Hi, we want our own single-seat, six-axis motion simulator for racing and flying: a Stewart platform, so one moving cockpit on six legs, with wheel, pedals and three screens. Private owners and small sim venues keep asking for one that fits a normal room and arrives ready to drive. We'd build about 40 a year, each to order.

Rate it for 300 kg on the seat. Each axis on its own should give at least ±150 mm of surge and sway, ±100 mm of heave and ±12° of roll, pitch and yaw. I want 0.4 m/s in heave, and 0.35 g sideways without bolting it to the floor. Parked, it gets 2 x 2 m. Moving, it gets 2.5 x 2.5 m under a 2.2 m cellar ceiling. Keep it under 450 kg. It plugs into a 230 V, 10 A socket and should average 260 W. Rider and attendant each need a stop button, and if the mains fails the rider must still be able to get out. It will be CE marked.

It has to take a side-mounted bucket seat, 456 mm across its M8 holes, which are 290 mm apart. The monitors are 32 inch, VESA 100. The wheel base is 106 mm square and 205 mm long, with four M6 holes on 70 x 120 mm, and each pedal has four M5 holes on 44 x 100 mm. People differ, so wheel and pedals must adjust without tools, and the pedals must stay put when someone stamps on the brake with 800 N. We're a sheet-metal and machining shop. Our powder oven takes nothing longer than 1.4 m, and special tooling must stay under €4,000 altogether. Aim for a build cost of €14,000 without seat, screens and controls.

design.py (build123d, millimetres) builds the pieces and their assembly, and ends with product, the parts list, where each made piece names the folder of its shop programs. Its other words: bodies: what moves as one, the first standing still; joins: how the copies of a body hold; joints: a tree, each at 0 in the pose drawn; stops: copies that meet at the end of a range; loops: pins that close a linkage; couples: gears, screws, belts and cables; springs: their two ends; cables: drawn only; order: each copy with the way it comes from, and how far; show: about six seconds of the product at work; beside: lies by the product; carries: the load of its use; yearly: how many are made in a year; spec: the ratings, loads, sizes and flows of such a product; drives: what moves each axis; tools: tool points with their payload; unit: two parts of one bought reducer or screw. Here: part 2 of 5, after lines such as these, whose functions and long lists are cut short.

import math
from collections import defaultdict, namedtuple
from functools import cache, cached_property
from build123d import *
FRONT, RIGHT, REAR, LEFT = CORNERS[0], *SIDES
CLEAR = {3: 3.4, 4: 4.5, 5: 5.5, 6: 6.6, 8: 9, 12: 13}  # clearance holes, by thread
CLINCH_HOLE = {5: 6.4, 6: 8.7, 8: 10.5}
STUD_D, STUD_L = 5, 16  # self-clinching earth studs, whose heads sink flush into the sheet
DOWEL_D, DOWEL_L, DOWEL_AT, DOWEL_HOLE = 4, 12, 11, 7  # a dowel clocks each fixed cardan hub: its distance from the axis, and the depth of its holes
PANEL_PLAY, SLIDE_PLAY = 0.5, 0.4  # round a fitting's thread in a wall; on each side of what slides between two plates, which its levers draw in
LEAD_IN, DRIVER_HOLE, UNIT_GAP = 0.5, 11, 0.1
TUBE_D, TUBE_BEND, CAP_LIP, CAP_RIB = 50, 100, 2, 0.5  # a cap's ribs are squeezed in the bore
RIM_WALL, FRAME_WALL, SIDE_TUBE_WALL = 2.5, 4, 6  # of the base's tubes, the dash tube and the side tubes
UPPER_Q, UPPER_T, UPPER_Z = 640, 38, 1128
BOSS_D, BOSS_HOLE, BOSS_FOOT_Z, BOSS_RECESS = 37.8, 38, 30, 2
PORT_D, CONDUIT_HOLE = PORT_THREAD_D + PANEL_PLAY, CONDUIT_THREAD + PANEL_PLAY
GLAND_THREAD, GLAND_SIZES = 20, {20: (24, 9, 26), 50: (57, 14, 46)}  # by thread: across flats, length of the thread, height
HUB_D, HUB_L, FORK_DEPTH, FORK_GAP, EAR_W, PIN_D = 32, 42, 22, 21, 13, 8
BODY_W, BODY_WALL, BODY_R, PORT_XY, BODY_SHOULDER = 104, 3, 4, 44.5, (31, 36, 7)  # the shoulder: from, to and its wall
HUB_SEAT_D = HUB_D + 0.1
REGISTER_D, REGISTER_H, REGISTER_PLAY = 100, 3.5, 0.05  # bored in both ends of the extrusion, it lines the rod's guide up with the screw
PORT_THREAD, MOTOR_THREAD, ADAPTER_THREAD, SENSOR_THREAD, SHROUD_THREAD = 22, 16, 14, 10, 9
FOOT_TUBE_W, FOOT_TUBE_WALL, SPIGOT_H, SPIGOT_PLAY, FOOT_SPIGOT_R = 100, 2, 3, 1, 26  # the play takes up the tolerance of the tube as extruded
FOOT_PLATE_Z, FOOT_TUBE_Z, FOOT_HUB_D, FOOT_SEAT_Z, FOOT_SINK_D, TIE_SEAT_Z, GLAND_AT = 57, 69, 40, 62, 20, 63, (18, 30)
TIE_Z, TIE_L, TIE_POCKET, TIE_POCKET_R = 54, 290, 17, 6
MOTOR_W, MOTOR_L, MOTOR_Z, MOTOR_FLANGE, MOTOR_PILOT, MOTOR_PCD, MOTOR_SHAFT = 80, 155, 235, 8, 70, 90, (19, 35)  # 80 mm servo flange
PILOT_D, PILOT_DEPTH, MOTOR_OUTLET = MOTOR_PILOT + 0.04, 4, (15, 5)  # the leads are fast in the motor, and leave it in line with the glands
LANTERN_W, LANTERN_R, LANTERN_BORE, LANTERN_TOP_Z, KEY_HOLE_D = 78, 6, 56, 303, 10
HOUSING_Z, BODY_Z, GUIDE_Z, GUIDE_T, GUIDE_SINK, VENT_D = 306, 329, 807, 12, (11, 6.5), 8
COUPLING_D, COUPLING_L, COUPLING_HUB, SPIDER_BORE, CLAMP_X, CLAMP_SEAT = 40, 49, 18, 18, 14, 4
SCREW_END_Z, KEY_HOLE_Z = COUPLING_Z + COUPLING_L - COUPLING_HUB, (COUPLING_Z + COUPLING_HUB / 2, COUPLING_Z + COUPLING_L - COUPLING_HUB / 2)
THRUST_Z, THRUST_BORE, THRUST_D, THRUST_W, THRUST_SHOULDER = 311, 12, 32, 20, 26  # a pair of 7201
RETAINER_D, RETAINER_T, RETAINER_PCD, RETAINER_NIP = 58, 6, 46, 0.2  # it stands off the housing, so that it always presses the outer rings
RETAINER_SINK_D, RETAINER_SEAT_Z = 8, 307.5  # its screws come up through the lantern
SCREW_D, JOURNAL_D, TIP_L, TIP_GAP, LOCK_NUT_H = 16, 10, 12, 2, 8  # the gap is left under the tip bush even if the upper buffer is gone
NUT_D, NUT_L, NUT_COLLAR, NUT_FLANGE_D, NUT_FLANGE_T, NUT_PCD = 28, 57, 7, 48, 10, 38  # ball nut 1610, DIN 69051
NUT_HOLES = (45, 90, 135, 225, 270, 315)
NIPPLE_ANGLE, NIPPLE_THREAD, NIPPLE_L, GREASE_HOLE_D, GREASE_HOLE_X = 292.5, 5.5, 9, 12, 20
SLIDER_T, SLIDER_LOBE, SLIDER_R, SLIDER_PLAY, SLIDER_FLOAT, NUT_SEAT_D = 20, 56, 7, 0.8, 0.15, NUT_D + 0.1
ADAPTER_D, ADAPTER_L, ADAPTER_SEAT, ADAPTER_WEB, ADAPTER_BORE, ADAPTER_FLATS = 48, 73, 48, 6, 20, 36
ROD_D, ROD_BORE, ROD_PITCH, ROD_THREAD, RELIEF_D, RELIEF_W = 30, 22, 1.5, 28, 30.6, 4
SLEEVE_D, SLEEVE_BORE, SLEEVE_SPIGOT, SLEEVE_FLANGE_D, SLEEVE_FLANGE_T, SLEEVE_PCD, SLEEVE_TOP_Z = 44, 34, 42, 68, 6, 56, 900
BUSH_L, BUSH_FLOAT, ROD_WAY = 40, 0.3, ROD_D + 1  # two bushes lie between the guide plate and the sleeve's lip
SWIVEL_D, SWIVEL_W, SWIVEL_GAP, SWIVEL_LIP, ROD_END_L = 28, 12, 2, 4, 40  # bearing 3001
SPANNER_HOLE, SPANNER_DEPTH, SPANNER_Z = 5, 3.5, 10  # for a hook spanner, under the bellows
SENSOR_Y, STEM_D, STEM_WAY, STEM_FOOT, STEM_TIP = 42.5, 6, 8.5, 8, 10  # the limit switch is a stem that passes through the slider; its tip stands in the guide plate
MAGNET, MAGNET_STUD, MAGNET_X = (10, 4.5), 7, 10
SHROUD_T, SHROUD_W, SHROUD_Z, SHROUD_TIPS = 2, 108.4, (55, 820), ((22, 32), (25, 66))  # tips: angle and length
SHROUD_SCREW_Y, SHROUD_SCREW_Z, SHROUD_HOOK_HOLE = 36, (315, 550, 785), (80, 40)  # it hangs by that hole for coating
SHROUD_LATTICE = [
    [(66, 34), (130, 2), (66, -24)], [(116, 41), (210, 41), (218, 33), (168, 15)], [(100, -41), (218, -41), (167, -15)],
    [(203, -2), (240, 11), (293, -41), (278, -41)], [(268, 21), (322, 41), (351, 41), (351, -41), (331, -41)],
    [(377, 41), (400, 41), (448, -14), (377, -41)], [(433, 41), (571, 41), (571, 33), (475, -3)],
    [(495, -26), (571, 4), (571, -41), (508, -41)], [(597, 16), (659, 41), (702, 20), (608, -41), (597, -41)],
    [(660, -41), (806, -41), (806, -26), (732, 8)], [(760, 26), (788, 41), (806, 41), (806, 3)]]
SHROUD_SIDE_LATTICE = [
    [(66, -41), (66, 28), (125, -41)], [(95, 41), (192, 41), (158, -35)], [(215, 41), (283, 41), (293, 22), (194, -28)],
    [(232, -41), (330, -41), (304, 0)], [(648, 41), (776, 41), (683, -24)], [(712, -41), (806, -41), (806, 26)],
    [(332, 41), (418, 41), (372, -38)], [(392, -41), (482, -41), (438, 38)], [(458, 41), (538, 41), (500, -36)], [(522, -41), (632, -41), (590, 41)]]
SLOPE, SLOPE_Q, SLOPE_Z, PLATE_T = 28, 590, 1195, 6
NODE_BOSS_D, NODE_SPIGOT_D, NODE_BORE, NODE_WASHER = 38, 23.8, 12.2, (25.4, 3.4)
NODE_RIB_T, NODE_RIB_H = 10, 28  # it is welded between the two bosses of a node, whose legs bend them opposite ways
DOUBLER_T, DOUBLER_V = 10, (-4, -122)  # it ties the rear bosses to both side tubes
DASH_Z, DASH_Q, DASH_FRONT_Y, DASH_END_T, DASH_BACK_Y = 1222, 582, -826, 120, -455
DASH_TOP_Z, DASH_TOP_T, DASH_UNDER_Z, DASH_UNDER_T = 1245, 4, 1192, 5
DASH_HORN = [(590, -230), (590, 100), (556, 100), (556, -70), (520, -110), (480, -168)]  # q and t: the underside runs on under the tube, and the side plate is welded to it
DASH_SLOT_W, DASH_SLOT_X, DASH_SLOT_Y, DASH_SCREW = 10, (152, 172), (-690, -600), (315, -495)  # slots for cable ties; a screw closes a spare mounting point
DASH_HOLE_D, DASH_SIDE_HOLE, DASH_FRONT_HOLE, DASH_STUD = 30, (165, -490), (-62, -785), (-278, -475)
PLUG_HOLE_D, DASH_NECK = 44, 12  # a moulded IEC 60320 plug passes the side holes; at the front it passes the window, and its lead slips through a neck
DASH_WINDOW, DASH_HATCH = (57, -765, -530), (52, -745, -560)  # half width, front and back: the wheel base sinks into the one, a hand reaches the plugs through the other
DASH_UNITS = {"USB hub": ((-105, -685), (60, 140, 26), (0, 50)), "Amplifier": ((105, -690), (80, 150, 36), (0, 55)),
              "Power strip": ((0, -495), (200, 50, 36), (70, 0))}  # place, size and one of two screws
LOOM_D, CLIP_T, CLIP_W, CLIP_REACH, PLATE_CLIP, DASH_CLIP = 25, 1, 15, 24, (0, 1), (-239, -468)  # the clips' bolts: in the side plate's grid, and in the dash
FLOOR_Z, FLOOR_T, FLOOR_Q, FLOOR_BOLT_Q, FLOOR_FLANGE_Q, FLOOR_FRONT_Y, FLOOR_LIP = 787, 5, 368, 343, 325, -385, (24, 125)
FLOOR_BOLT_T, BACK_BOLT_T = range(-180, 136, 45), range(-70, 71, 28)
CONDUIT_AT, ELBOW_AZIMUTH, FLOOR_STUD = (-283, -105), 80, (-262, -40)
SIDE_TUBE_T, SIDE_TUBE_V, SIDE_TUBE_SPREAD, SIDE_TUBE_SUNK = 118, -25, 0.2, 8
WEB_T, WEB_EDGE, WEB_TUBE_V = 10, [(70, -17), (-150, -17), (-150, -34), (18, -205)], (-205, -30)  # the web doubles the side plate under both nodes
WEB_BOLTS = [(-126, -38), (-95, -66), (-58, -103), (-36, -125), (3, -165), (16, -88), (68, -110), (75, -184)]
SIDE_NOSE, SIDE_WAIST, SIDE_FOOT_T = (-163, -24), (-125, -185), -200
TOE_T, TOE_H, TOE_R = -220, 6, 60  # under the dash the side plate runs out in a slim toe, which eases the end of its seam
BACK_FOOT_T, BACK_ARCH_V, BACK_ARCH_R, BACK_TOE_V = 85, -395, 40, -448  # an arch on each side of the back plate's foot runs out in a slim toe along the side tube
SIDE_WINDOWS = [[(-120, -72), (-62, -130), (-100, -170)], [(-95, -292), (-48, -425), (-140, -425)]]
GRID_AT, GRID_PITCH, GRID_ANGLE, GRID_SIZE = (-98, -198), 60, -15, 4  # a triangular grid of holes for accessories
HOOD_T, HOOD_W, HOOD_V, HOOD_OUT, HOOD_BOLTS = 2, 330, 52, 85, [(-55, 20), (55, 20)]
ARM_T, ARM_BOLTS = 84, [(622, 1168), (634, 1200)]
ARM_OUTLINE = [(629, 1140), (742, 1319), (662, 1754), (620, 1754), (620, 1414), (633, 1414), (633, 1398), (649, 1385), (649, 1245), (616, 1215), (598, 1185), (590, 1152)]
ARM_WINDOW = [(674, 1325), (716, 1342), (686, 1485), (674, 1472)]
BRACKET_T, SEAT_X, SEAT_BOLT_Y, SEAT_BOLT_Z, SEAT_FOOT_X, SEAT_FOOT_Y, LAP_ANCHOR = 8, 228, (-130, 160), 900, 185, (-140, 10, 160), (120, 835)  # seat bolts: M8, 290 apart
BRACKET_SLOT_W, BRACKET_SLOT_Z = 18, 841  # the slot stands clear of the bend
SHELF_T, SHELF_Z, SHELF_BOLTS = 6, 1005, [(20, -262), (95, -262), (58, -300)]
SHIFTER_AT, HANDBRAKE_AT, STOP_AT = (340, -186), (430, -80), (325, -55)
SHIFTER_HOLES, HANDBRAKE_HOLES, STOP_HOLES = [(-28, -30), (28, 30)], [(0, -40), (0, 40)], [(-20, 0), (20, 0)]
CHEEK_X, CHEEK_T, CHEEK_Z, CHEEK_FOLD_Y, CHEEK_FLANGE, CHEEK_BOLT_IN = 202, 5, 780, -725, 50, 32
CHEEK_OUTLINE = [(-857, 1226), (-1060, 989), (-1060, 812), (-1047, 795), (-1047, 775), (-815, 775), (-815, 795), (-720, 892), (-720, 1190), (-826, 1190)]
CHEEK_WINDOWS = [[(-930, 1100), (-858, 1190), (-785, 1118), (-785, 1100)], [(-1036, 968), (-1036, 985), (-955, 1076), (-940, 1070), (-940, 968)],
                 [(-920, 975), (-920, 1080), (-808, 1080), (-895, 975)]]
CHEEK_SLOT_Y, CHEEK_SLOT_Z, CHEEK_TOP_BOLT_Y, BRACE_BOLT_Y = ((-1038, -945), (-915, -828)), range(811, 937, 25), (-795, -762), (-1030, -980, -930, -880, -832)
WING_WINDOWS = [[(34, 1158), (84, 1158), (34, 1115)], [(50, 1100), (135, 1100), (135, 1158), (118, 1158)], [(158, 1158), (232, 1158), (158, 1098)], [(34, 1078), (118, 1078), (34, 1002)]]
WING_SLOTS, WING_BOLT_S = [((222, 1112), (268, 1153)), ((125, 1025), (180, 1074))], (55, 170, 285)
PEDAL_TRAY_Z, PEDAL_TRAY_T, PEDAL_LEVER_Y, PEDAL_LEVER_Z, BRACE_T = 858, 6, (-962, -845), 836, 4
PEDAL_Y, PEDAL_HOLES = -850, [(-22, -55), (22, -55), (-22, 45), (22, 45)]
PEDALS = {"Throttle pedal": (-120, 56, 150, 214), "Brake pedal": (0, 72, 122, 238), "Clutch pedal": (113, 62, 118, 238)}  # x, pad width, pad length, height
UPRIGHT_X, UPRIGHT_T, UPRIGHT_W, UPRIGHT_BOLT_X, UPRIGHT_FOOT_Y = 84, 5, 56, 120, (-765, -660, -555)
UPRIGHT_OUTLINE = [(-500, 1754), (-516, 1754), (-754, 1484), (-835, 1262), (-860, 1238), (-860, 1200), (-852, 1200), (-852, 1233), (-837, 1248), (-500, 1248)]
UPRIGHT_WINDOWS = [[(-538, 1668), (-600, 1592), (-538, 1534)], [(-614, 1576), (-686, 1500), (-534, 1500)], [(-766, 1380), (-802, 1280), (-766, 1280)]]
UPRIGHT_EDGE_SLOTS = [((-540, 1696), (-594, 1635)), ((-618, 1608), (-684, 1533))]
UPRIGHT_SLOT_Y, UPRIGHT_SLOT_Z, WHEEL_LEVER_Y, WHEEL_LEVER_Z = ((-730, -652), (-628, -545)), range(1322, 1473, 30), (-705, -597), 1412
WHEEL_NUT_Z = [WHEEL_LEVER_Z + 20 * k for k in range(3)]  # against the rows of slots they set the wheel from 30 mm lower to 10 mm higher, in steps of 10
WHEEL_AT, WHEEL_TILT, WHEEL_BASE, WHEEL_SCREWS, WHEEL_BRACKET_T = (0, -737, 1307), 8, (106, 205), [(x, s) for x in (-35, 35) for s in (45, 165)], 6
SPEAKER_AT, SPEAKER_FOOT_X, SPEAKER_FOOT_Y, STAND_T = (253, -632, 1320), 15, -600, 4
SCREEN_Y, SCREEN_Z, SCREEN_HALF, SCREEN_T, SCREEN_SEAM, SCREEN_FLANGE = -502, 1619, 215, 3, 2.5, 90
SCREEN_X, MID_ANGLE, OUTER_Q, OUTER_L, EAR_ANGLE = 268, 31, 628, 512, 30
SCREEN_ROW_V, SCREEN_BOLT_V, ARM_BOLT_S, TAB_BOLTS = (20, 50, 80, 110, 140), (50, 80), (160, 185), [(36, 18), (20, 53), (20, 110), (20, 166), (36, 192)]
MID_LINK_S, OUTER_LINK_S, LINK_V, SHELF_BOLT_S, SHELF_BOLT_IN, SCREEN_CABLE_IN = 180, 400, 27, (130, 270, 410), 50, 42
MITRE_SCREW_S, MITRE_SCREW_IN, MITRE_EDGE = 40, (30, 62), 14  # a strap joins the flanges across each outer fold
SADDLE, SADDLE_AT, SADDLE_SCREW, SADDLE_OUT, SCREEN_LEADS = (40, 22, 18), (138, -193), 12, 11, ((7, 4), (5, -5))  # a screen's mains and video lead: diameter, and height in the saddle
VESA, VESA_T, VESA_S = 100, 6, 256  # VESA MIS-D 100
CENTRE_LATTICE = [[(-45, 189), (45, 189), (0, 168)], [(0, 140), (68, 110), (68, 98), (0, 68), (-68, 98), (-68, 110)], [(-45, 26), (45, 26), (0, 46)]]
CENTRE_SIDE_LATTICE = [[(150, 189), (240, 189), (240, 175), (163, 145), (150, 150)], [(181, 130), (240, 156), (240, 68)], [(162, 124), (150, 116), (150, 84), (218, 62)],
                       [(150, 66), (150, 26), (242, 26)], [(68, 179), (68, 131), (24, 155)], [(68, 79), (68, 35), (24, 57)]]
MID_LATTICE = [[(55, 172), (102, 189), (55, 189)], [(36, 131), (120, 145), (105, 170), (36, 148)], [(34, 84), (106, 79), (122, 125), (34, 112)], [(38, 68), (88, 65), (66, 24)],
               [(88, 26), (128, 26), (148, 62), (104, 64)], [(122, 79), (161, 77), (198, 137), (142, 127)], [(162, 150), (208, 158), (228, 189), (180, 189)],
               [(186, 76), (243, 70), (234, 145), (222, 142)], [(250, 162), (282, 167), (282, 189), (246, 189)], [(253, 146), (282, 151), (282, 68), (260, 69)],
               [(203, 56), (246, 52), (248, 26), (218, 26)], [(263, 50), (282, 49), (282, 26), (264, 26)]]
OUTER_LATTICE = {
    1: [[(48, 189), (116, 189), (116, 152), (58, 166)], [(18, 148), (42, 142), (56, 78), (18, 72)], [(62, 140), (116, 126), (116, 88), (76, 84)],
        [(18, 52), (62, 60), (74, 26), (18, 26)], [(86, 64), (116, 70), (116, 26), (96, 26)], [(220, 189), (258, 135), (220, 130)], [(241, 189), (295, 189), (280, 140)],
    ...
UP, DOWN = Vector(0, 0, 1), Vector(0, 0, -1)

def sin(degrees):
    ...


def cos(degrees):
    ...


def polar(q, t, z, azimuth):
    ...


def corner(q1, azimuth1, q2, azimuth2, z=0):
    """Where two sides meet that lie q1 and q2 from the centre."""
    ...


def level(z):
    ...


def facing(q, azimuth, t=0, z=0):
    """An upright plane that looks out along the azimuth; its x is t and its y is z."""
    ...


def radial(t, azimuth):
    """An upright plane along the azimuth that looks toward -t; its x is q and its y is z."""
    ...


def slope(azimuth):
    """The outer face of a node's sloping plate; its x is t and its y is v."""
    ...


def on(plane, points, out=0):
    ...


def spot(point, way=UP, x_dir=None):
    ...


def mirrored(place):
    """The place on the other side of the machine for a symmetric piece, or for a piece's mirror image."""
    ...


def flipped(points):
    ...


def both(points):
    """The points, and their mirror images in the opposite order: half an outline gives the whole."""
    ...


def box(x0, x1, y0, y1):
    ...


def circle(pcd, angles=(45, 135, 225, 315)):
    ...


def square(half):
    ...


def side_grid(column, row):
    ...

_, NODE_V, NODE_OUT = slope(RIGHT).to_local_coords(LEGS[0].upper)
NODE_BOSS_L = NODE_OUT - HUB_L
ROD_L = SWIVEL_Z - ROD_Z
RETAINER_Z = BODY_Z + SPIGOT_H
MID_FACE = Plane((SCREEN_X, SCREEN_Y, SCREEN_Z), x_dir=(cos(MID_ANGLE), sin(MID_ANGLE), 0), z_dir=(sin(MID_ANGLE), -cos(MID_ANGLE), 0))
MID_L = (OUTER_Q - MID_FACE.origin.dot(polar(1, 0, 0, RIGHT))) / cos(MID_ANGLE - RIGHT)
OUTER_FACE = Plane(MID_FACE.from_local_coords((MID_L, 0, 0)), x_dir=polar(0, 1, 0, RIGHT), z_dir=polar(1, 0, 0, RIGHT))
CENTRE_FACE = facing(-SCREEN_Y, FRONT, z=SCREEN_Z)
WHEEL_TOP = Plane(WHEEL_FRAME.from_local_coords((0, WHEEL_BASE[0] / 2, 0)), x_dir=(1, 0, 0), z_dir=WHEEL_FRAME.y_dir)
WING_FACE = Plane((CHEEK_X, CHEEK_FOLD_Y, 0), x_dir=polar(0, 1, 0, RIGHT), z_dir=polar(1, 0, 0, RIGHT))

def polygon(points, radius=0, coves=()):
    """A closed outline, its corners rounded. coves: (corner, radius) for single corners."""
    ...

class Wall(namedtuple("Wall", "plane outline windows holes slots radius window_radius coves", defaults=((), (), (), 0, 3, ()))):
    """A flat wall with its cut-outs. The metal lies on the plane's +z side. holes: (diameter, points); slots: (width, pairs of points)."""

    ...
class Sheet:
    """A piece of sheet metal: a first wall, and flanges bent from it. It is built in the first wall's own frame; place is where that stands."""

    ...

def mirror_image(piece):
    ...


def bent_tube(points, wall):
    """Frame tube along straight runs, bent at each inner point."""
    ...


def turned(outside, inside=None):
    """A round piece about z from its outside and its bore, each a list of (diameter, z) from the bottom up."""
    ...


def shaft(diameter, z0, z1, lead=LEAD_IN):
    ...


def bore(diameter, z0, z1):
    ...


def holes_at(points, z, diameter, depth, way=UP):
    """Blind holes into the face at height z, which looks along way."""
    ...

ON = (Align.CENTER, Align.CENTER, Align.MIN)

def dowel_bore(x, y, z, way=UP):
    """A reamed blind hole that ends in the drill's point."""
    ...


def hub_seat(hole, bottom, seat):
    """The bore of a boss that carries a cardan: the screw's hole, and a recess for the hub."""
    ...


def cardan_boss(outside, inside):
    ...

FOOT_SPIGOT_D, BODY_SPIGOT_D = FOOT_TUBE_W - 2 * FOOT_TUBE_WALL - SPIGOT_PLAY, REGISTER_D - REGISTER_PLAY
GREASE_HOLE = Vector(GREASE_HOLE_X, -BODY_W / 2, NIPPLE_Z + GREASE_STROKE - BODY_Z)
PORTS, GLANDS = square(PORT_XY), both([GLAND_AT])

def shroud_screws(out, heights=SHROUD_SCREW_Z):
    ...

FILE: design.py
def make_foot_plate():
    hub_z, top = HUB_L - BOSS_RECESS, FOOT_TUBE_Z + SPIGOT_H
    with BuildPart() as part:
        with BuildSketch(level(FOOT_PLATE_Z)):
            RectangleRounded(BODY_W, BODY_W, BODY_R)
        extrude(amount=FOOT_TUBE_Z - FOOT_PLATE_Z)
        add(turned([*shaft(FOOT_HUB_D, hub_z, FOOT_PLATE_Z)[:2], (FOOT_HUB_D, FOOT_PLATE_Z)]))
        add(turned([(FOOT_SPIGOT_D, FOOT_TUBE_Z), *shaft(FOOT_SPIGOT_D, FOOT_TUBE_Z, top)[2:]]))
        add(turned([*bore(HUB_SEAT_D, hub_z, HUB_L)[:2], (HUB_SEAT_D, HUB_L), (CLEAR[12], HUB_L), (CLEAR[12], FOOT_SEAT_Z), (FOOT_SINK_D, FOOT_SEAT_Z), (FOOT_SINK_D, top)]), mode=Mode.SUBTRACT)
        add(dowel_bore(0, DOWEL_AT, HUB_L, DOWN), mode=Mode.SUBTRACT)
        add(holes_at(PORTS, top, CLEAR[6], top), mode=Mode.SUBTRACT)
        with BuildSketch(level(FOOT_PLATE_Z)):  # room for the tie rods' nuts and their socket
            with Locations(*square(BODY_W / 2)):
                RectangleRounded(2 * TIE_POCKET, 2 * TIE_POCKET, TIE_POCKET_R)
        extrude(amount=TIE_SEAT_Z - FOOT_PLATE_Z, mode=Mode.SUBTRACT)
        add(holes_at(GLANDS, top, GLAND_THREAD, top - FOOT_PLATE_Z), mode=Mode.SUBTRACT)
    return part.part


def make_foot_tube():
    with BuildPart() as part:
        with BuildSketch():
            Rectangle(FOOT_TUBE_W, FOOT_TUBE_W)
            offset(amount=-FOOT_TUBE_WALL, mode=Mode.SUBTRACT)
        extrude(amount=HOUSING_Z - FOOT_TUBE_Z)
    return part.part


def make_bearing_housing():
    spigot_z = HOUSING_Z - SPIGOT_H
    with BuildPart() as part:
        with BuildSketch(level(HOUSING_Z)):
            RectangleRounded(BODY_W, BODY_W, BODY_R)
        extrude(amount=BODY_Z - HOUSING_Z)
        add(turned([(BODY_SPIGOT_D, BODY_Z), *shaft(BODY_SPIGOT_D, BODY_Z, RETAINER_Z)[2:]]))
        with BuildSketch(level(spigot_z)):  # locates the foot tube
            RectangleRounded(FOOT_SPIGOT_D, FOOT_SPIGOT_D, FOOT_SPIGOT_R)
        extrude(amount=SPIGOT_H)
        with BuildSketch(level(MOTOR_Z)):  # the lantern round the coupling
            RectangleRounded(LANTERN_W, LANTERN_W, LANTERN_R)
        extrude(amount=spigot_z - MOTOR_Z)
        add(turned([*bore(PILOT_D, MOTOR_Z, THRUST_Z)[:2], (PILOT_D, MOTOR_Z + PILOT_DEPTH), (LANTERN_BORE, MOTOR_Z + PILOT_DEPTH), (LANTERN_BORE, LANTERN_TOP_Z), (THRUST_SHOULDER, LANTERN_TOP_Z),
                    (THRUST_SHOULDER, THRUST_Z), (THRUST_D, THRUST_Z), *bore(THRUST_D, THRUST_Z, RETAINER_Z)[2:]]), mode=Mode.SUBTRACT)
        add(holes_at(PORTS, RETAINER_Z, CLEAR[6], RETAINER_Z - HOUSING_Z), mode=Mode.SUBTRACT)
        add(holes_at(circle(MOTOR_PCD), MOTOR_Z, 5, MOTOR_THREAD, DOWN), mode=Mode.SUBTRACT)
        add(holes_at(circle(RETAINER_PCD), RETAINER_Z, CLEAR[4], RETAINER_Z - RETAINER_SEAT_Z), mode=Mode.SUBTRACT)
        add(holes_at(circle(RETAINER_PCD), LANTERN_TOP_Z, RETAINER_SINK_D, RETAINER_SEAT_Z - LANTERN_TOP_Z, DOWN), mode=Mode.SUBTRACT)
        add(holes_at([(0, SENSOR_Y)], RETAINER_Z, 5, SENSOR_THREAD), mode=Mode.SUBTRACT)
        add(holes_at([(0, SENSOR_Y)], RETAINER_Z, 4.2, RETAINER_Z - spigot_z), mode=Mode.SUBTRACT)
        with Locations(*[spot((CLAMP_X, -LANTERN_W / 2, z), (0, -1, 0)) for z in KEY_HOLE_Z]):  # a key reaches the coupling's clamp screws
            Hole(KEY_HOLE_D / 2, LANTERN_W / 2)
        with Locations(*[spot(at, way) for at, way in shroud_screws(BODY_W / 2, SHROUD_SCREW_Z[:1])]):
            Hole(2, SHROUD_THREAD)
    return part.part


def retainer_profile():
    spigot, foot = THRUST_D - 0.1, THRUST_Z + THRUST_W - RETAINER_Z
    return [(spigot - 0.6, foot), (spigot, foot + 0.3), (spigot, RETAINER_NIP), (RETAINER_D, RETAINER_NIP), *shaft(RETAINER_D, 0, RETAINER_T)[2:]], [(THRUST_SHOULDER, foot), (THRUST_SHOULDER, RETAINER_T)]


def make_bearing_retainer():
    with BuildPart() as part:
        add(turned(*retainer_profile()))
        add(holes_at(circle(RETAINER_PCD), RETAINER_T, 4, RETAINER_T), mode=Mode.SUBTRACT)
    return part.part


def body_section():
    """The extrusion's outline and its cavity: four walls for the slider's lobes, and in each corner a block with a screw port and two shoulders."""
    def fourfold(points):
        return [(x * cos(a) - y * sin(a), x * sin(a) + y * cos(a)) for a in (0, 90, 180, 270) for x, y in points]

    out, (start, end, wall) = BODY_W / 2, BODY_SHOULDER
    half = [(out - BODY_WALL, start), (out - wall, start), (out - wall, end)]
    return fourfold([(out, out - 3), (out - 3, out)]), fourfold(half + [(y, x) for x, y in half[::-1]])


def make_leg_body():
    length = GUIDE_Z - BODY_Z
    outline, cavity = body_section()
    with BuildPart() as part:
        with BuildSketch():
            add(polygon(outline))
            add(polygon(cavity), mode=Mode.SUBTRACT)
            with Locations(*PORTS):
                Circle(5 / 2, mode=Mode.SUBTRACT)
        extrude(amount=length)
        for z, way in ((0, DOWN), (length, UP)):
            add(holes_at([(0, 0)], z, REGISTER_D, REGISTER_H, way), mode=Mode.SUBTRACT)
        with Locations(spot(GREASE_HOLE, (0, -1, 0))):
            Hole(GREASE_HOLE_D / 2, BODY_WALL + 1)
        add(holes_at(PORTS, 0, 6, PORT_THREAD, DOWN), mode=Mode.SUBTRACT)
        add(holes_at(PORTS, length, 6, PORT_THREAD), mode=Mode.SUBTRACT)
        with Locations(*[spot(at - UP * BODY_Z, way) for at, way in shroud_screws(BODY_W / 2, SHROUD_SCREW_Z[1:])]):
            Hole(2, BODY_SHOULDER[2] + 3)
    return part.part


def slider_outline():
    reach, lobe = (BODY_W - 2 * BODY_WALL - SLIDER_PLAY) / 2, SLIDER_LOBE / 2
    return polygon(both([(lobe, -reach), (lobe, -lobe), (reach, -lobe), (reach, lobe), (lobe, lobe), (lobe, reach)]), SLIDER_R)


def slider_window():
    x, y = (ADAPTER_FLATS + SLIDER_FLOAT) / 2, (ADAPTER_D + SLIDER_FLOAT) / 2
    return polygon(box(-x, x, -y, y), SLIDER_R)


def make_slider():
    """It floats on the adapter's flats, so that no plastic lies in the bolted joint that carries the rod."""
    with BuildPart() as part:
        extrude(slider_outline(), SLIDER_T)
        extrude(slider_window(), SLIDER_T, mode=Mode.SUBTRACT)
        chamfer([edge for face in part.faces().filter_by(Axis.Z) for edge in face.inner_wires()[0].edges()], LEAD_IN)
        add(holes_at([(0, SENSOR_Y)], 0, STEM_WAY, SLIDER_T, DOWN), mode=Mode.SUBTRACT)
        add(holes_at([(MAGNET_X, SENSOR_Y)], 0, 3, MAGNET_STUD + 3, DOWN), mode=Mode.SUBTRACT)
    return part.part


def adapter_profile():
    web = ADAPTER_SEAT - ADAPTER_WEB
    inside = [*bore(NUT_SEAT_D, 0, web)[:2], (NUT_SEAT_D, web), (ADAPTER_BORE, web), (ADAPTER_BORE, ADAPTER_SEAT), (RELIEF_D, ADAPTER_SEAT), (RELIEF_D, ADAPTER_SEAT + RELIEF_W), (ROD_D, ADAPTER_SEAT + RELIEF_W), (ROD_D, ADAPTER_L)]
    return shaft(ADAPTER_D, 0, ADAPTER_L), inside


def make_rod_adapter():
    with BuildPart() as part:
        add(turned(*adapter_profile()))
        with GridLocations(ADAPTER_FLATS + ADAPTER_D, 0, 2, 1):  # flats for the slider
            Box(ADAPTER_D, ADAPTER_D, SLIDER_T + SLIDER_FLOAT, align=ON, mode=Mode.SUBTRACT)
        add(holes_at(circle(NUT_PCD, NUT_HOLES), 0, 5, ADAPTER_THREAD, DOWN), mode=Mode.SUBTRACT)
    return part.part


def rod_profile():
    return shaft(ROD_D, 0, ROD_L, 1), [(ROD_BORE, 0), (ROD_BORE, ROD_L)]


def make_rod():
    return turned(*rod_profile())


def tip_bush_profile():
    return shaft(ROD_BORE - 0.4, 0, TIP_L, 1), [(JOURNAL_D + 0.1, 0), (JOURNAL_D + 0.1, TIP_L)]


def make_tip_bush():
    return turned(*tip_bush_profile())


def make_guide_plate():
    with BuildPart() as part:
        with BuildSketch():
            RectangleRounded(BODY_W, BODY_W, BODY_R)
        extrude(amount=GUIDE_T)
        add(turned([*shaft(BODY_SPIGOT_D, -SPIGOT_H, 0)[:2], (BODY_SPIGOT_D, 0)]))
        seat = GUIDE_T - SPIGOT_H
        add(turned([*bore(ROD_WAY, -SPIGOT_H, seat)[:2], (ROD_WAY, seat), (SLEEVE_SPIGOT, seat), *bore(SLEEVE_SPIGOT, seat, GUIDE_T)[2:]]), mode=Mode.SUBTRACT)
        add(holes_at(PORTS, GUIDE_T, CLEAR[6], GUIDE_T), mode=Mode.SUBTRACT)
        add(holes_at(PORTS, GUIDE_T, *GUIDE_SINK), mode=Mode.SUBTRACT)
        add(holes_at(circle(SLEEVE_PCD), GUIDE_T, 5, GUIDE_T + SPIGOT_H), mode=Mode.SUBTRACT)
        add(holes_at([(0, -SENSOR_Y)], GUIDE_T, VENT_D, GUIDE_T + SPIGOT_H), mode=Mode.SUBTRACT)  # the body breathes here
        add(holes_at([(0, SENSOR_Y)], GUIDE_T, CLEAR[STEM_D], GUIDE_T + SPIGOT_H), mode=Mode.SUBTRACT)  # it steadies the limit switch
    return part.part


def sleeve_profile():
    foot, top, spigot = BUSH_FLOAT - SPIGOT_H, SLEEVE_TOP_Z - GUIDE_Z - GUIDE_T, SLEEVE_SPIGOT - 0.05
    outside = [*shaft(spigot, foot, 0)[:2], (spigot, 0), *shaft(SLEEVE_FLANGE_D, 0, SLEEVE_FLANGE_T), (SLEEVE_D, SLEEVE_FLANGE_T), *shaft(SLEEVE_D, 0, top, 1)[2:]]
    lip = foot + 2 * BUSH_L
    return outside, [*bore(SLEEVE_BORE, foot, lip)[:2], (SLEEVE_BORE, lip), (ROD_WAY, lip), (ROD_WAY, top)]


def make_guide_sleeve():
    with BuildPart() as part:
        add(turned(*sleeve_profile()))
        add(holes_at(circle(SLEEVE_PCD), SLEEVE_FLANGE_T, CLEAR[5], SLEEVE_FLANGE_T), mode=Mode.SUBTRACT)
    return part.part


def rod_end_profile():
    lip = ROD_END_L - SWIVEL_LIP
    seat = lip - SWIVEL_W
    inside = [(ROD_D, 0), (ROD_D, seat - RELIEF_W), (RELIEF_D, seat - RELIEF_W), (RELIEF_D, seat), (SWIVEL_D + LEAD_IN, seat), (SWIVEL_D, seat + LEAD_IN), (SWIVEL_D, lip), (23, lip), (23, ROD_END_L)]
    return shaft(SLEEVE_D, 0, ROD_END_L, 1), inside


def spanner_holes():
    return [(Vector(hand * SLEEVE_D / 2, 0, SPANNER_Z), Vector(hand, 0, 0)) for hand in (1, -1)]


def make_rod_end():
    with BuildPart() as part:
        add(turned(*rod_end_profile()))
        with Locations(*[spot(at, way) for at, way in spanner_holes()]):
            add(turned([(0, -SPANNER_DEPTH - 0.3 * SPANNER_HOLE), (SPANNER_HOLE, -SPANNER_DEPTH), (SPANNER_HOLE, 0)], [(0, 0)]), mode=Mode.SUBTRACT)
    return part.part


def swivel_spacer_profile():
    height = SWIVEL_GAP + SWIVEL_LIP
    return shaft(17, 0, height, 0.3), [(NODE_BORE, 0), (NODE_BORE, height)]


def make_swivel_spacer():
    return turned(*swivel_spacer_profile())


@cache
def shroud_half():
    """Two faces of a leg's shroud, each with its tapering tips. Two halves close round the leg."""
    half, (z0, z1) = SHROUD_W / 2, SHROUD_Z
    side, top = (Plane(way * (half - SHROUD_T), x_dir=UP, z_dir=way) for way in (Vector(1, 0, 0), Vector(0, 1, 0)))
    holes = [(CLEAR[4], [(z, SHROUD_SCREW_Y) for z in SHROUD_SCREW_Z]), (3, [SHROUD_HOOK_HOLE])]
    shroud = Sheet(SHROUD_T, Wall(side, box(z0 - 1, z1 + 1, -half, half), SHROUD_SIDE_LATTICE, holes, window_radius=2))
    shroud.flange(Wall(top, box(z0 - 1, z1 + 1, SHROUD_T + 0.7 - half, half), SHROUD_LATTICE, window_radius=2))
    for parent, face in enumerate((side, top)):
        for z, way, (angle, length) in zip(SHROUD_Z, (-1, 1), SHROUD_TIPS):
            run = UP * (way * cos(angle)) - face.z_dir * sin(angle)
            outer = Plane(face.z_dir * half + UP * z, x_dir=run, z_dir=face.z_dir * cos(angle) + UP * (way * sin(angle)))
            root, tip = half - 2 * SHROUD_T - 1, half - SHROUD_T - 0.5 - length * sin(angle)
            shroud.flange(Wall(outer.offset(-SHROUD_T), [(0, -root), (6, -root), (length, -tip), (length, tip), (6, root), (0, root)]), parent)
    return shroud


def make_shroud_half():
    return shroud_half().solid()


# ---------------------------------------------------------------- upper frame
def dash_path():
    return both([polar(DASH_Q, DASH_END_T, 0, RIGHT), corner(-DASH_FRONT_Y, FRONT, DASH_Q, RIGHT)])


def make_dash_tube():
    return bent_tube(dash_path(), FRAME_WALL)


def dash_nose(inset):
    """The front corner of a dash plate, inset from the tube's centre line."""
    centre = corner(-DASH_FRONT_Y - TUBE_BEND, FRONT, DASH_Q - TUBE_BEND, RIGHT)
    return [centre + polar(TUBE_BEND - inset, 0, 0, azimuth) for azimuth in range(FRONT, RIGHT + 1, 20)]


def upright_feet(z):
    return [Vector(UPRIGHT_BOLT_X, y, z) for y in UPRIGHT_FOOT_Y]


def speaker_feet(z):
    return [Vector(SPEAKER_AT[0] + x, SPEAKER_FOOT_Y, z) for x in (-SPEAKER_FOOT_X, SPEAKER_FOOT_X)]


def cheek_bolts(z):
    wing = [WING_FACE.from_local_coords((s, z, -CHEEK_BOLT_IN)) for s in WING_BOLT_S]
    return [Vector(CHEEK_X - CHEEK_BOLT_IN, y, z) for y in CHEEK_TOP_BOLT_Y], wing


def dash_top_nuts(z):
    return both([*upright_feet(z), *speaker_feet(z), Vector(*DASH_SCREW, z)])


UNDERSIDE_HOLES = [*both([DASH_SIDE_HOLE]), DASH_FRONT_HOLE]
DASH_UNIT_SCREWS = [(x + k * dx, y + k * dy) for (x, y), _, (dx, dy) in DASH_UNITS.values() for k in (-1, 1)]


def dash_opening(half, front, back):
    return box(-half, half, front, back)

@cache
def dash_top():
    inset = math.sqrt((TUBE_D / 2) ** 2 - (DASH_TOP_Z - DASH_TOP_T - DASH_Z) ** 2) + 0.1
    outline = [*dash_nose(inset), corner(-DASH_BACK_Y, FRONT, DASH_Q - inset, RIGHT)]
    holes = [(CLINCH_HOLE[6], dash_top_nuts(0)), (PLUG_HOLE_D, both([DASH_SIDE_HOLE])), (DASH_HOLE_D, [DASH_FRONT_HOLE])]
    (half, front, _), radius = DASH_WINDOW, 8
    slots = [(DASH_SLOT_W, [[(hand * x, y) for x in DASH_SLOT_X] for y in DASH_SLOT_Y for hand in (1, -1)]), (DASH_NECK, [(DASH_FRONT_HOLE, (radius - half, front + radius))])]
    return Sheet(DASH_TOP_T, Wall(level(DASH_TOP_Z - DASH_TOP_T), both(outline), [dash_opening(*DASH_WINDOW)], holes, slots, window_radius=radius))


def make_dash_top():
    return dash_top().solid()


@cache
def dash_underside():
    outline = [*dash_nose(-4), *[polar(q, t, 0, RIGHT) for q, t in DASH_HORN], Vector(250, DASH_BACK_Y, 0)]
    holes = [(CLINCH_HOLE[6], both(sum(cheek_bolts(0), []))), (CLEAR[5], DASH_UNIT_SCREWS), (CLEAR[6], [DASH_CLIP]), (STUD_D, [DASH_STUD]), (DASH_HOLE_D, UNDERSIDE_HOLES)]
    return Sheet(DASH_UNDER_T, Wall(level(DASH_UNDER_Z), both(outline), [dash_opening(*DASH_HATCH)], holes, window_radius=15))


def make_dash_underside():
    return dash_underside().solid()


def tube_t(v):
    return SIDE_TUBE_T + (SIDE_TUBE_V - v) * SIDE_TUBE_SPREAD


def tube_edge(v, gap=0.05):
    """The point of a sloping plate's edge beside the side tube."""
    return tube_t(v) - TUBE_D / 2 * math.hypot(1, SIDE_TUBE_SPREAD) - gap, v


def side_tube_path():
    """From a side node down under the floor, and up to the rear node."""
    knee = (FLOOR_Z - FLOOR_T - TUBE_D / 2 - SLOPE_Z - SIDE_TUBE_SUNK * sin(SLOPE)) / cos(SLOPE)
    run = [(tube_t(v), v) for v in (SIDE_TUBE_V, knee)]
    return on(slope(RIGHT), run, -SIDE_TUBE_SUNK) + on(slope(REAR), flipped(run)[::-1], -SIDE_TUBE_SUNK)


def make_side_tube():
    return bent_tube(side_tube_path(), SIDE_TUBE_WALL)


@cache
def tube_web():
    web = Sheet(WEB_T, Wall(slope(RIGHT).offset(-PLATE_T - WEB_T), [*WEB_EDGE, *map(tube_edge, WEB_TUBE_V)], holes=[(CLEAR[12], NODES)]))
    return web.drill(on(slope(RIGHT), WEB_BOLTS, -PLATE_T), -slope(RIGHT).z_dir, 8)


def make_tube_web():
    return tube_web().solid()


def node_boss_profile():
    outside = [*shaft(NODE_SPIGOT_D, -PLATE_T, 0)[:2], (NODE_SPIGOT_D, 0), (NODE_BOSS_D, 0), *shaft(NODE_BOSS_D, 0, NODE_BOSS_L + BOSS_RECESS, 1)[2:]]
    return outside, hub_seat(NODE_BORE, -PLATE_T, NODE_BOSS_L)


def make_node_boss():
    return cardan_boss(*node_boss_profile())


@cache
def node_rib(azimuth=RIGHT):
    face, half = slope(azimuth), UPPER_T - NODE_BOSS_D / 2
    plane = Plane(face.from_local_coords((0, NODE_V + NODE_RIB_T / 2, 0)), x_dir=face.x_dir, z_dir=-face.y_dir)
    return Sheet(NODE_RIB_T, Wall(plane, box(-half, half, 0, NODE_RIB_H)))


def make_node_rib():
    return node_rib().solid()


NODES, FOOT_V = both([(UPPER_T, NODE_V)]), (FLOOR_Z - SLOPE_Z) / cos(SLOPE)
SEAM_V = (DASH_UNDER_Z - SLOPE_Z - PLATE_T * sin(SLOPE)) / cos(SLOPE)  # where a side plate's inner edge meets the dash


def floor_bolts(azimuth, z):
    return [polar(FLOOR_BOLT_Q, t, z, azimuth) for t in (BACK_BOLT_T if azimuth == REAR else FLOOR_BOLT_T)]


def floor_flange(azimuth, t0, t1):
    return Wall(level(FLOOR_Z), [polar(q, t, 0, azimuth) for q, t in box(FLOOR_FLANGE_Q, FLOOR_Q + 10, t0, t1)], holes=[(CLEAR[6], floor_bolts(azimuth, 0))])


@cache
def side_plate():
    """Its whole top edge is welded to the dash from both sides, so that the dash tube closes the cradle at the front."""
    outline = [(TOE_T, SEAM_V), (TOE_T, SEAM_V - TOE_H), SIDE_NOSE, SIDE_WAIST, (SIDE_FOOT_T, FOOT_V), tube_edge(FOOT_V, 2), tube_edge(SEAM_V, 2)]
    grid = [side_grid(1, -1), *[side_grid(column, row) for column in range(GRID_SIZE) for row in range(GRID_SIZE)]]
    holes = [(NODE_SPIGOT_D + 0.2, NODES), (CLEAR[8], WEB_BOLTS), (CLEAR[6], grid + SHELF_BOLTS)]
    plate = Sheet(PLATE_T, Wall(slope(RIGHT).offset(-PLATE_T), outline, SIDE_WINDOWS, holes, window_radius=6, coves=[(SIDE_NOSE, TOE_R)]))
    plate.flange(floor_flange(RIGHT, -198, 170))
    return plate


def make_side_plate_right():
    return side_plate().solid()


def make_side_plate_left():
    return mirror_image(make_side_plate_right())


@cache
def back_plate():
    """The arches let its foot flex with the floor, and keep that load off the ends of its seams."""
    arch, toe = [(BACK_FOOT_T, BACK_ARCH_V), tube_edge(BACK_ARCH_V, TOE_H)], [tube_edge(BACK_TOE_V, TOE_H), tube_edge(BACK_TOE_V, 0)]
    outline = both([(BACK_FOOT_T, FOOT_V), *arch, *toe, tube_edge(SIDE_TUBE_V, 0), (80, HOOD_V - 6)])
    windows = [[(0, -130), (60, -345), (-60, -345)]]
    holes, coves = [(NODE_SPIGOT_D + 0.2, NODES), (CLEAR[8], HOOD_BOLTS)], [(point, BACK_ARCH_R) for point in both(arch)]
    plate = Sheet(PLATE_T, Wall(slope(REAR).offset(-PLATE_T), outline, windows, holes, window_radius=10, coves=coves))
    plate.flange(floor_flange(REAR, -BACK_FOOT_T, BACK_FOOT_T))
    return plate


def make_back_plate():
    return back_plate().solid()


@cache
def back_doubler():
    top, bottom = DOUBLER_V
    outline = both([tube_edge(bottom), tube_edge(SIDE_TUBE_V), (80, top)])
    return Sheet(DOUBLER_T, Wall(slope(REAR).offset(-PLATE_T - DOUBLER_T), outline, holes=[(CLEAR[12], NODES)]))


def make_back_doubler():
    return back_doubler().solid()


def seat_feet(z):
    return [Vector(SEAT_FOOT_X, y, z) for y in SEAT_FOOT_Y]


@cache
def seat_floor():
    knee = [(FLOOR_Q, 172), (328, 172), (278, 222), (286, 246)]  # the edge passes inside each knee of the side tubes
    half = [Vector(203, FLOOR_FRONT_Y, 0), *[polar(q, t, 0, RIGHT) for q, t in knee], *[polar(q, -t, 0, REAR) for q, t in knee[::-1]]]
    holes = [(CLEAR[6], both(floor_bolts(RIGHT, 0)) + floor_bolts(REAR, 0)), (CLEAR[8], both(seat_feet(0))), (CONDUIT_HOLE, [CONDUIT_AT]), (STUD_D, [FLOOR_STUD])]
    floor = Sheet(FLOOR_T, Wall(level(FLOOR_Z - FLOOR_T), both(half), holes=holes))
    angle, length = FLOOR_LIP
    lip = Plane((0, FLOOR_FRONT_Y, FLOOR_Z - FLOOR_T), x_dir=(1, 0, 0), z_dir=(0, sin(angle), cos(angle)))
    floor.flange(Wall(lip, both([(203, 0), (203, -8), (105, -length)])))
    return floor


def make_seat_floor():
    return seat_floor().solid()


@cache
def node_hood():
    face, half = slope(REAR), HOOD_W / 2
    roof = Plane(face.from_local_coords((0, HOOD_V - HOOD_T, 0)), x_dir=-face.x_dir, z_dir=face.y_dir)
    hood = Sheet(HOOD_T, Wall(roof, box(-half, half, 0, HOOD_OUT)))
    hood.flange(Wall(face, box(-80, 80, 0, HOOD_V), holes=[(CLEAR[8], HOOD_BOLTS)]))
    for hand in (1, -1):
        cheek = Plane(face.from_local_coords((hand * (half - HOOD_T), 0, 0)), z_dir=face.x_dir * hand)
        outline = [(HOOD_V, 4), (HOOD_V, HOOD_OUT), (-84, HOOD_OUT - 6), (-104, -26), (HOOD_V - 14, -26)]
        hood.flange(Wall(cheek, [face.from_local_coords((0, v, out)) for v, out in outline]))
    return hood


def make_node_hood():
    return node_hood().solid()


@cache
def arm_lug():
    outline = [*on(slope(RIGHT), [(0, -84), (0, -32)]), (594, 1182), (624, 1216), (652, 1202), (628, 1150)]
    return Sheet(PLATE_T, Wall(radial(ARM_T, RIGHT), outline, holes=[(CLEAR[8], ARM_BOLTS)]))


def make_arm_lug():
    return arm_lug().solid()


@cache
def seat_bracket():
    y0, y1 = SEAT_BOLT_Y
    rows = [(y + dy, SEAT_BOLT_Z + dz) for y in SEAT_BOLT_Y for dy, dz in ((0, 0), (0, -22), (0, 22))]
    outline = [(y0 - 50, FLOOR_Z), (y1 + 50, FLOOR_Z), (y1 + 50, 850), (y1 + 18, 940), (y1 - 22, 940), (y1 - 85, 865), (y0 + 85, 865), (y0 + 22, 940), (y0 - 18, 940), (y0 - 50, 850)]
    middle = (y0 + y1) / 2
    anchors = [(middle + hand * (LAP_ANCHOR[0] - middle), LAP_ANCHOR[1]) for hand in (1, -1)]
    bracket = Sheet(BRACKET_T, Wall(Plane.YZ.offset(SEAT_X), outline, holes=[(CLEAR[8], rows + anchors)], slots=[(BRACKET_SLOT_W, [((y0 + 75, BRACKET_SLOT_Z), (y1 - 75, BRACKET_SLOT_Z))])]))
    bracket.flange(Wall(level(FLOOR_Z), box(SEAT_FOOT_X - 22, SEAT_X + BRACKET_T, y0 - 50, y1 + 50), holes=[(CLEAR[8], seat_feet(0))]))
    return bracket


def make_seat_bracket_right():
    return seat_bracket().solid()


def make_seat_bracket_left():
    return mirror_image(make_seat_bracket_right())


def shelf_screws(at, holes, z):
    return [Vector(at[0] + x, at[1] + y, z) for x, y in holes]


@cache
def shifter_shelf():
    """Laid out on the +x side; the piece is its mirror image."""
    front, inner, back = -250, 285, -10
    outline = [(inner, front), (412, front), (478, -135), (452, -110), (452, back), (inner, back)]
    holes = [(CLEAR[6], shelf_screws(SHIFTER_AT, flipped(SHIFTER_HOLES), 0) + shelf_screws(HANDBRAKE_AT, HANDBRAKE_HOLES, 0) + shelf_screws(STOP_AT, STOP_HOLES, 0))]
    shelf = Sheet(SHELF_T, Wall(level(SHELF_Z - SHELF_T), outline, holes=holes))
    shelf.flange(Wall(slope(RIGHT).offset(-PLATE_T - SHELF_T), [(2, -205), (116, -205), (116, -280), (76, -318), (40, -318), (2, -280)], holes=[(CLEAR[6], SHELF_BOLTS)]))
    shelf.flange(Wall(facing(-front - SHELF_T, FRONT), [(inner, SHELF_Z), (372, SHELF_Z), (372, 978), (332, 915), (inner, 968)]))
    return shelf


def make_shifter_shelf():
    return mirror_image(shifter_shelf().solid())


# ---------------------------------------------------------------- pedal box
def brace_bolts(z):
    return [Vector(CHEEK_X - CHEEK_BOLT_IN, y, z) for y in BRACE_BOLT_Y]


@cache
def pedal_cheek():
    slots = [(CLEAR[8], [((y0, z), (y1, z)) for y0, y1 in CHEEK_SLOT_Y for z in CHEEK_SLOT_Z])]
    cheek = Sheet(CHEEK_T, Wall(Plane.YZ.offset(CHEEK_X - CHEEK_T), CHEEK_OUTLINE, CHEEK_WINDOWS, slots=slots, window_radius=7))
    tip, top = WING_BOLT_S[-1] + 35, DASH_UNDER_Z
    outline = [(-5, 875), (90, 965), (tip, 1172), (tip, top), (-5, top)]
    wing = cheek.flange(Wall(WING_FACE.offset(-CHEEK_T), outline, WING_WINDOWS, slots=[(16, WING_SLOTS)], window_radius=6))
    bolts, wing_bolts = cheek_bolts(0)
    under = level(top - CHEEK_T)
    cheek.flange(Wall(under, box(CHEEK_X - CHEEK_FLANGE, CHEEK_X, CHEEK_TOP_BOLT_Y[0] - 17, CHEEK_TOP_BOLT_Y[1] + 17), holes=[(CLEAR[6], bolts)]), relief=True)
    cheek.flange(Wall(under, [WING_FACE.from_local_coords((s, 0, out)) for s, out in box(25, tip, -CHEEK_FLANGE, 0)], holes=[(CLEAR[6], wing_bolts)]), wing, relief=True)
    cheek.flange(Wall(level(CHEEK_Z), box(CHEEK_X - CHEEK_FLANGE, CHEEK_X, BRACE_BOLT_Y[0] - 17, BRACE_BOLT_Y[-1] + 17), holes=[(CLEAR[6], brace_bolts(0))]))
    return cheek


def make_pedal_cheek_right():
    return pedal_cheek().solid()


def make_pedal_cheek_left():
    return mirror_image(make_pedal_cheek_right())


@cache
def pedal_brace():
    y0, y1, half = BRACE_BOLT_Y[0] - 17, BRACE_BOLT_Y[-1] + 17, CHEEK_X - 8
    middle, side = (y0 + y1) / 2, [(148, y0 + 36), (148, y1 - 36), (24, (y0 + y1) / 2)]
    windows = [side, flipped(side), [(-128, y0 + 18), (128, y0 + 18), (0, middle - 16)], [(-128, y1 - 18), (128, y1 - 18), (0, middle + 16)]]
    return Sheet(BRACE_T, Wall(level(CHEEK_Z - BRACE_T), box(-half, half, y0, y1), windows, [(CLEAR[6], both(brace_bolts(0)))], radius=6, window_radius=6))


def make_pedal_brace():
    return pedal_brace().solid()


PEDAL_TRAY_X = CHEEK_X - CHEEK_T - SLIDE_PLAY


@cache
def pedal_tray():
    half, front, side_end, heel = PEDAL_TRAY_X, -1068, -790, -620
    outline = both([(half, front), (half, side_end + 15), (138, heel)])
    slots = [(CLEAR[5], [((x + dx, PEDAL_Y + dy - 25), (x + dx, PEDAL_Y + dy + 25)) for x, *_ in PEDALS.values() for dx, dy in PEDAL_HOLES])]
    tray = Sheet(PEDAL_TRAY_T, Wall(level(PEDAL_TRAY_Z - PEDAL_TRAY_T), outline, slots=slots))
    for x in (half - PEDAL_TRAY_T, -half):
        tray.flange(Wall(Plane.YZ.offset(x), box(front + 10, side_end, PEDAL_LEVER_Z - 18, PEDAL_TRAY_Z)))
    for hand in (1, -1):
        tray.drill([Vector(hand * half, y, PEDAL_LEVER_Z) for y in PEDAL_LEVER_Y], Vector(-hand, 0, 0), CLINCH_HOLE[8])
    lip = Plane((0, front, PEDAL_TRAY_Z), x_dir=(1, 0, 0), z_dir=(0, -sin(45), cos(45)))
    tray.flange(Wall(lip.offset(-PEDAL_TRAY_T), both([(half - 10, 0), (half - 10, -24), (half - 20, -36)])))
    return tray


def make_pedal_tray():
    return pedal_tray().solid()


# ---------------------------------------------------------------- wheel mount and screen carrier
def rows(columns, heights):
    return [(x, v) for x in columns for v in heights]


def up_and_down(heights):
    return [hand * v for v in heights for hand in (1, -1)]


@cache
def screen_upright():
    slots = [(CLEAR[8], [((y0, z), (y1, z)) for y0, y1 in UPRIGHT_SLOT_Y for z in UPRIGHT_SLOT_Z]), (12, UPRIGHT_EDGE_SLOTS)]
    upright = Sheet(UPRIGHT_T, Wall(Plane.YZ.offset(UPRIGHT_X), UPRIGHT_OUTLINE, UPRIGHT_WINDOWS, slots=slots, window_radius=5))
    edge, top = UPRIGHT_X + UPRIGHT_W, UPRIGHT_OUTLINE[0][1] - SCREEN_Z
    outline = [(UPRIGHT_X, -205), (edge - 26, -205), (edge, -178), (edge, top), (UPRIGHT_X, top)]
    upright.flange(Wall(CENTRE_FACE, outline, holes=[(CLEAR[6], rows([UPRIGHT_BOLT_X], [*up_and_down(SCREEN_ROW_V[:-1]), -140, -170]))]))
    upright.flange(Wall(level(DASH_TOP_Z), box(UPRIGHT_X, edge, UPRIGHT_FOOT_Y[0] - 22, UPRIGHT_FOOT_Y[-1] + 22), holes=[(CLEAR[6], upright_feet(0))]), relief=True)
    return upright


def make_screen_upright_right():
    return screen_upright().solid()


def make_screen_upright_left():
    return mirror_image(make_screen_upright_right())


WHEEL_BRACKET_X = UPRIGHT_X - SLIDE_PLAY


@cache
def wheel_bracket():
    s0, s1, half, (front, back), edge = 12, WHEEL_BASE[1] - 15, WHEEL_BRACKET_X, WHEEL_LEVER_Y, 18
    bracket = Sheet(WHEEL_BRACKET_T, Wall(WHEEL_TOP, box(-half, half, s0, s1), holes=[(CLEAR[6], WHEEL_SCREWS)]))
    side = on(WHEEL_TOP, [(0, s0), (0, s1)]) + on(WHEEL_TOP, [(0, s1)], 42) + [(y, WHEEL_NUT_Z[-1] + edge) for y in (back + edge, front - edge)] + on(WHEEL_TOP, [(0, s0)], 66)
    for x in (half - WHEEL_BRACKET_T, -half):
        bracket.flange(Wall(Plane.YZ.offset(x), side))
    for hand in (1, -1):
        bracket.drill([Vector(hand * half, y, z) for y, z in rows(WHEEL_LEVER_Y, WHEEL_NUT_Z)], Vector(-hand, 0, 0), CLINCH_HOLE[8])
    return bracket


def make_wheel_bracket():
    return wheel_bracket().solid()


@cache
def speaker_stand():
    x, y, z = SPEAKER_AT
    outline = both([(28, DASH_TOP_Z), (28, DASH_TOP_Z + 20), (14, DASH_TOP_Z + 32), (14, z + 28)])
    stand = Sheet(STAND_T, Wall(facing(-y, FRONT, t=x), outline, holes=[(CLEAR[6], [(0, z - 5)]), (CLEAR[4], [(0, z + 16)])]))
    stand.flange(Wall(level(DASH_TOP_Z), box(x - 28, x + 28, y - STAND_T, SPEAKER_FOOT_Y + 16), holes=[(CLEAR[6], speaker_feet(0))]))
    return stand


def make_speaker_stand():
    return speaker_stand().solid()


def screen_flange(face, half, s0, s1, mitres, **cut_outs):
    """The flange along the top (half = 1) or the bottom of a facet; its y runs inward."""
    z = half * SCREEN_HALF - (SCREEN_T if half > 0 else 0)
    plane = Plane(face.from_local_coords((0, z, 0)), x_dir=face.x_dir, z_dir=UP)
    return Wall(plane, [(s0, 0), (s1, 0), (s1, 12), (s1 - mitres[1], SCREEN_FLANGE), (s0 + mitres[0], SCREEN_FLANGE), (s0, 12)], **cut_outs)


SCREEN_CABLE_HOLES = both([(DASH_SIDE_HOLE[0], SCREEN_CABLE_IN)])
SADDLE_SCREWS = [(SADDLE_AT[0] + s, SADDLE_AT[1]) for s in (-SADDLE_SCREW, SADDLE_SCREW)]


def at_mitre(s, insides, v):
    """Points of the flanges at height v, s from the outer fold on each side of it."""
    return [[face.from_local_coords((along, v, -inside)) for inside in insides] for face, along in ((MID_FACE, MID_L - s), (OUTER_FACE, s))]


@cache
def centre_facet():
    """The upper half; the lower one is the same piece turned over."""
    half = SCREEN_X - 2
    lattice = CENTRE_LATTICE + CENTRE_SIDE_LATTICE + [flipped(window) for window in CENTRE_SIDE_LATTICE]
    facet = Sheet(SCREEN_T, Wall(CENTRE_FACE.offset(-SCREEN_T), box(-half, half, SCREEN_SEAM, SCREEN_HALF), lattice, [(CLEAR[6], both(rows([UPRIGHT_BOLT_X], SCREEN_ROW_V)))]))
    for hand in (1, -1):
        face = Plane(MID_FACE.location if hand > 0 else mirrored(MID_FACE.location))
        outline, bolts = box(-8, 48, SCREEN_SEAM, SCREEN_HALF - 12), TAB_BOLTS
        if hand < 0:
            outline, bolts = flipped(outline), flipped(bolts)
        facet.flange(Wall(face.offset(-2 * SCREEN_T), outline, holes=[(CLINCH_HOLE[5], bolts)]))
    facet.flange(screen_flange(CENTRE_FACE, 1, 8 - half, half - 8, (18, 18), holes=[(PLUG_HOLE_D, SCREEN_CABLE_HOLES)]))
    return facet


def make_centre_facet():
    return centre_facet().solid()


@cache
def screen_wing(half):
    """The upper (half = 1) or lower half of the two facets on the +x side."""
    def mine(points):
        return [(s, half * v) for s, v in points]

    def edge(length, link, start=-3):
        """The halves part along a seam, but for the link that joins them."""
        return mine([(start, SCREEN_SEAM), (link - 42, SCREEN_SEAM), (link - 42, 0.3), (link + 42, 0.3), (link + 42, SCREEN_SEAM), (length, SCREEN_SEAM), (length, SCREEN_HALF), (start, SCREEN_HALF)])

    small, (mid_screws, outer_screws) = mine(TAB_BOLTS) + SADDLE_SCREWS * (half < 0), at_mitre(MITRE_SCREW_S, MITRE_SCREW_IN, 0)
    mid = Wall(MID_FACE.offset(-SCREEN_T), edge(MID_L + 3, MID_LINK_S, 0), [mine(w) for w in MID_LATTICE], [(CLEAR[5], small), (CLEAR[6], mine([(MID_LINK_S, LINK_V)]))],
               [(2 * SCREEN_SEAM, [mine([(MID_LINK_S - 44, 0), (MID_LINK_S - 8, 62)])])])
    outer = Wall(OUTER_FACE.offset(-SCREEN_T), edge(OUTER_L + 3, OUTER_LINK_S), [mine(w) for w in OUTER_LATTICE[half]],
                 [(CLEAR[6], mine(rows(ARM_BOLT_S, SCREEN_ROW_V) + [(OUTER_LINK_S, LINK_V)]))], [(2 * SCREEN_SEAM, [mine([(OUTER_LINK_S + 44, 0), (OUTER_LINK_S + 10, 62)])])])
    wing = Sheet(SCREEN_T, outer)
    middle = wing.flange(mid)
    ear = Plane(OUTER_FACE.from_local_coords((OUTER_L, 0, 0)), x_dir=polar(0, 1, 0, RIGHT + EAR_ANGLE), z_dir=polar(1, 0, 0, RIGHT + EAR_ANGLE))
    wing.flange(Wall(ear.offset(-SCREEN_T), mine([(0, SCREEN_SEAM), (72, SCREEN_SEAM), (18, SCREEN_HALF - 12), (0, SCREEN_HALF - 12)]), [mine([(20, 26), (46, 26), (20, 70)])]))
    vents = [[(s - 42, 24), (s + 42, 24), (s, 74)] for s in (200, 340)]
    wing.flange(screen_flange(OUTER_FACE, half, 6, OUTER_L - 8, (22, 30), windows=vents, holes=[(CLEAR[5], [(s, SHELF_BOLT_IN) for s in SHELF_BOLT_S] + outer_screws)]))
    wing.flange(screen_flange(MID_FACE, half, 4, MID_L - 6, (24, 22), windows=[[(s - 42, 24), (s + 42, 24), (s, 74)] for s in (95, 200)], holes=[(CLEAR[5], mid_screws)]), middle)
    return wing


def make_upper_wing_right():
    return screen_wing(1).solid()


def make_upper_wing_left():
    return mirror_image(make_upper_wing_right())


def make_lower_wing_right():
    return screen_wing(-1).solid()


def make_lower_wing_left():
    return mirror_image(make_lower_wing_right())


@cache
def screen_arm():
    arm = Sheet(PLATE_T, Wall(radial(ARM_T + PLATE_T, RIGHT), ARM_OUTLINE, [ARM_WINDOW], [(CLEAR[8], ARM_BOLTS)], window_radius=5))
    s0, s1, top = ARM_BOLT_S[0] - 40, ARM_BOLT_S[1] + 17, ARM_OUTLINE[2][1] - SCREEN_Z
    outline = [(s0, -205), (s1 - 34, -205), (s1, -178), (s1, top), (s0, top)]
    slots = [(CLEAR[6], [((s, v0), (s, v1)) for s in ARM_BOLT_S for v0, v1 in ((5, SCREEN_BOLT_V[0] + 6), (SCREEN_BOLT_V[1] - 6, 120))])]
    arm.flange(Wall(OUTER_FACE, outline, holes=[(CLEAR[6], rows(ARM_BOLT_S, [-v for v in (*SCREEN_ROW_V, 165)]))], slots=slots), relief=True)
    return arm


def make_screen_arm_right():
    return screen_arm().solid()


def make_screen_arm_left():
    return mirror_image(make_screen_arm_right())


def vesa_holes(centre):
    return [(centre + x, v) for x, v in square(VESA / 2)]


def vesa_plate(face, outline, windows, bolts, centre):
    plate = Sheet(VESA_T, Wall(face.offset(-SCREEN_T - VESA_T), outline, windows, radius=8, window_radius=6))
    return plate.drill(on(face, bolts, -SCREEN_T), -face.z_dir, 6).drill(on(face, vesa_holes(centre), -SCREEN_T), -face.z_dir, CLEAR[4], 9.2)


CENTRE_BOLTS, ARM_SCREEN_BOLTS = both(rows([UPRIGHT_BOLT_X], up_and_down(SCREEN_BOLT_V))), rows(ARM_BOLT_S, up_and_down(SCREEN_BOLT_V))


@cache
def centre_vesa_plate():
    outline = both([(70, -64), (104, -94), (UPRIGHT_BOLT_X + 14, -94), (UPRIGHT_BOLT_X + 14, 94), (104, 94), (70, 64)])
    return vesa_plate(CENTRE_FACE, outline, [box(-104, 104, -34, 34)], CENTRE_BOLTS, 0)


def make_centre_vesa_plate():
    return centre_vesa_plate().solid()


@cache
def side_vesa_plate():
    half = [(ARM_BOLT_S[0] - 14, 94), (198, 94), (226, 64), (320, 64), (OUTER_LINK_S + 14, 40)]
    bolts = ARM_SCREEN_BOLTS + rows([OUTER_LINK_S], up_and_down([LINK_V]))
    return vesa_plate(OUTER_FACE, half + [(s, -v) for s, v in half[::-1]], [[(168, 34), (320, 34), (380, 16), (380, -16), (320, -34), (168, -34)]], bolts, VESA_S)


def make_side_vesa_plate():
    return side_vesa_plate().solid()
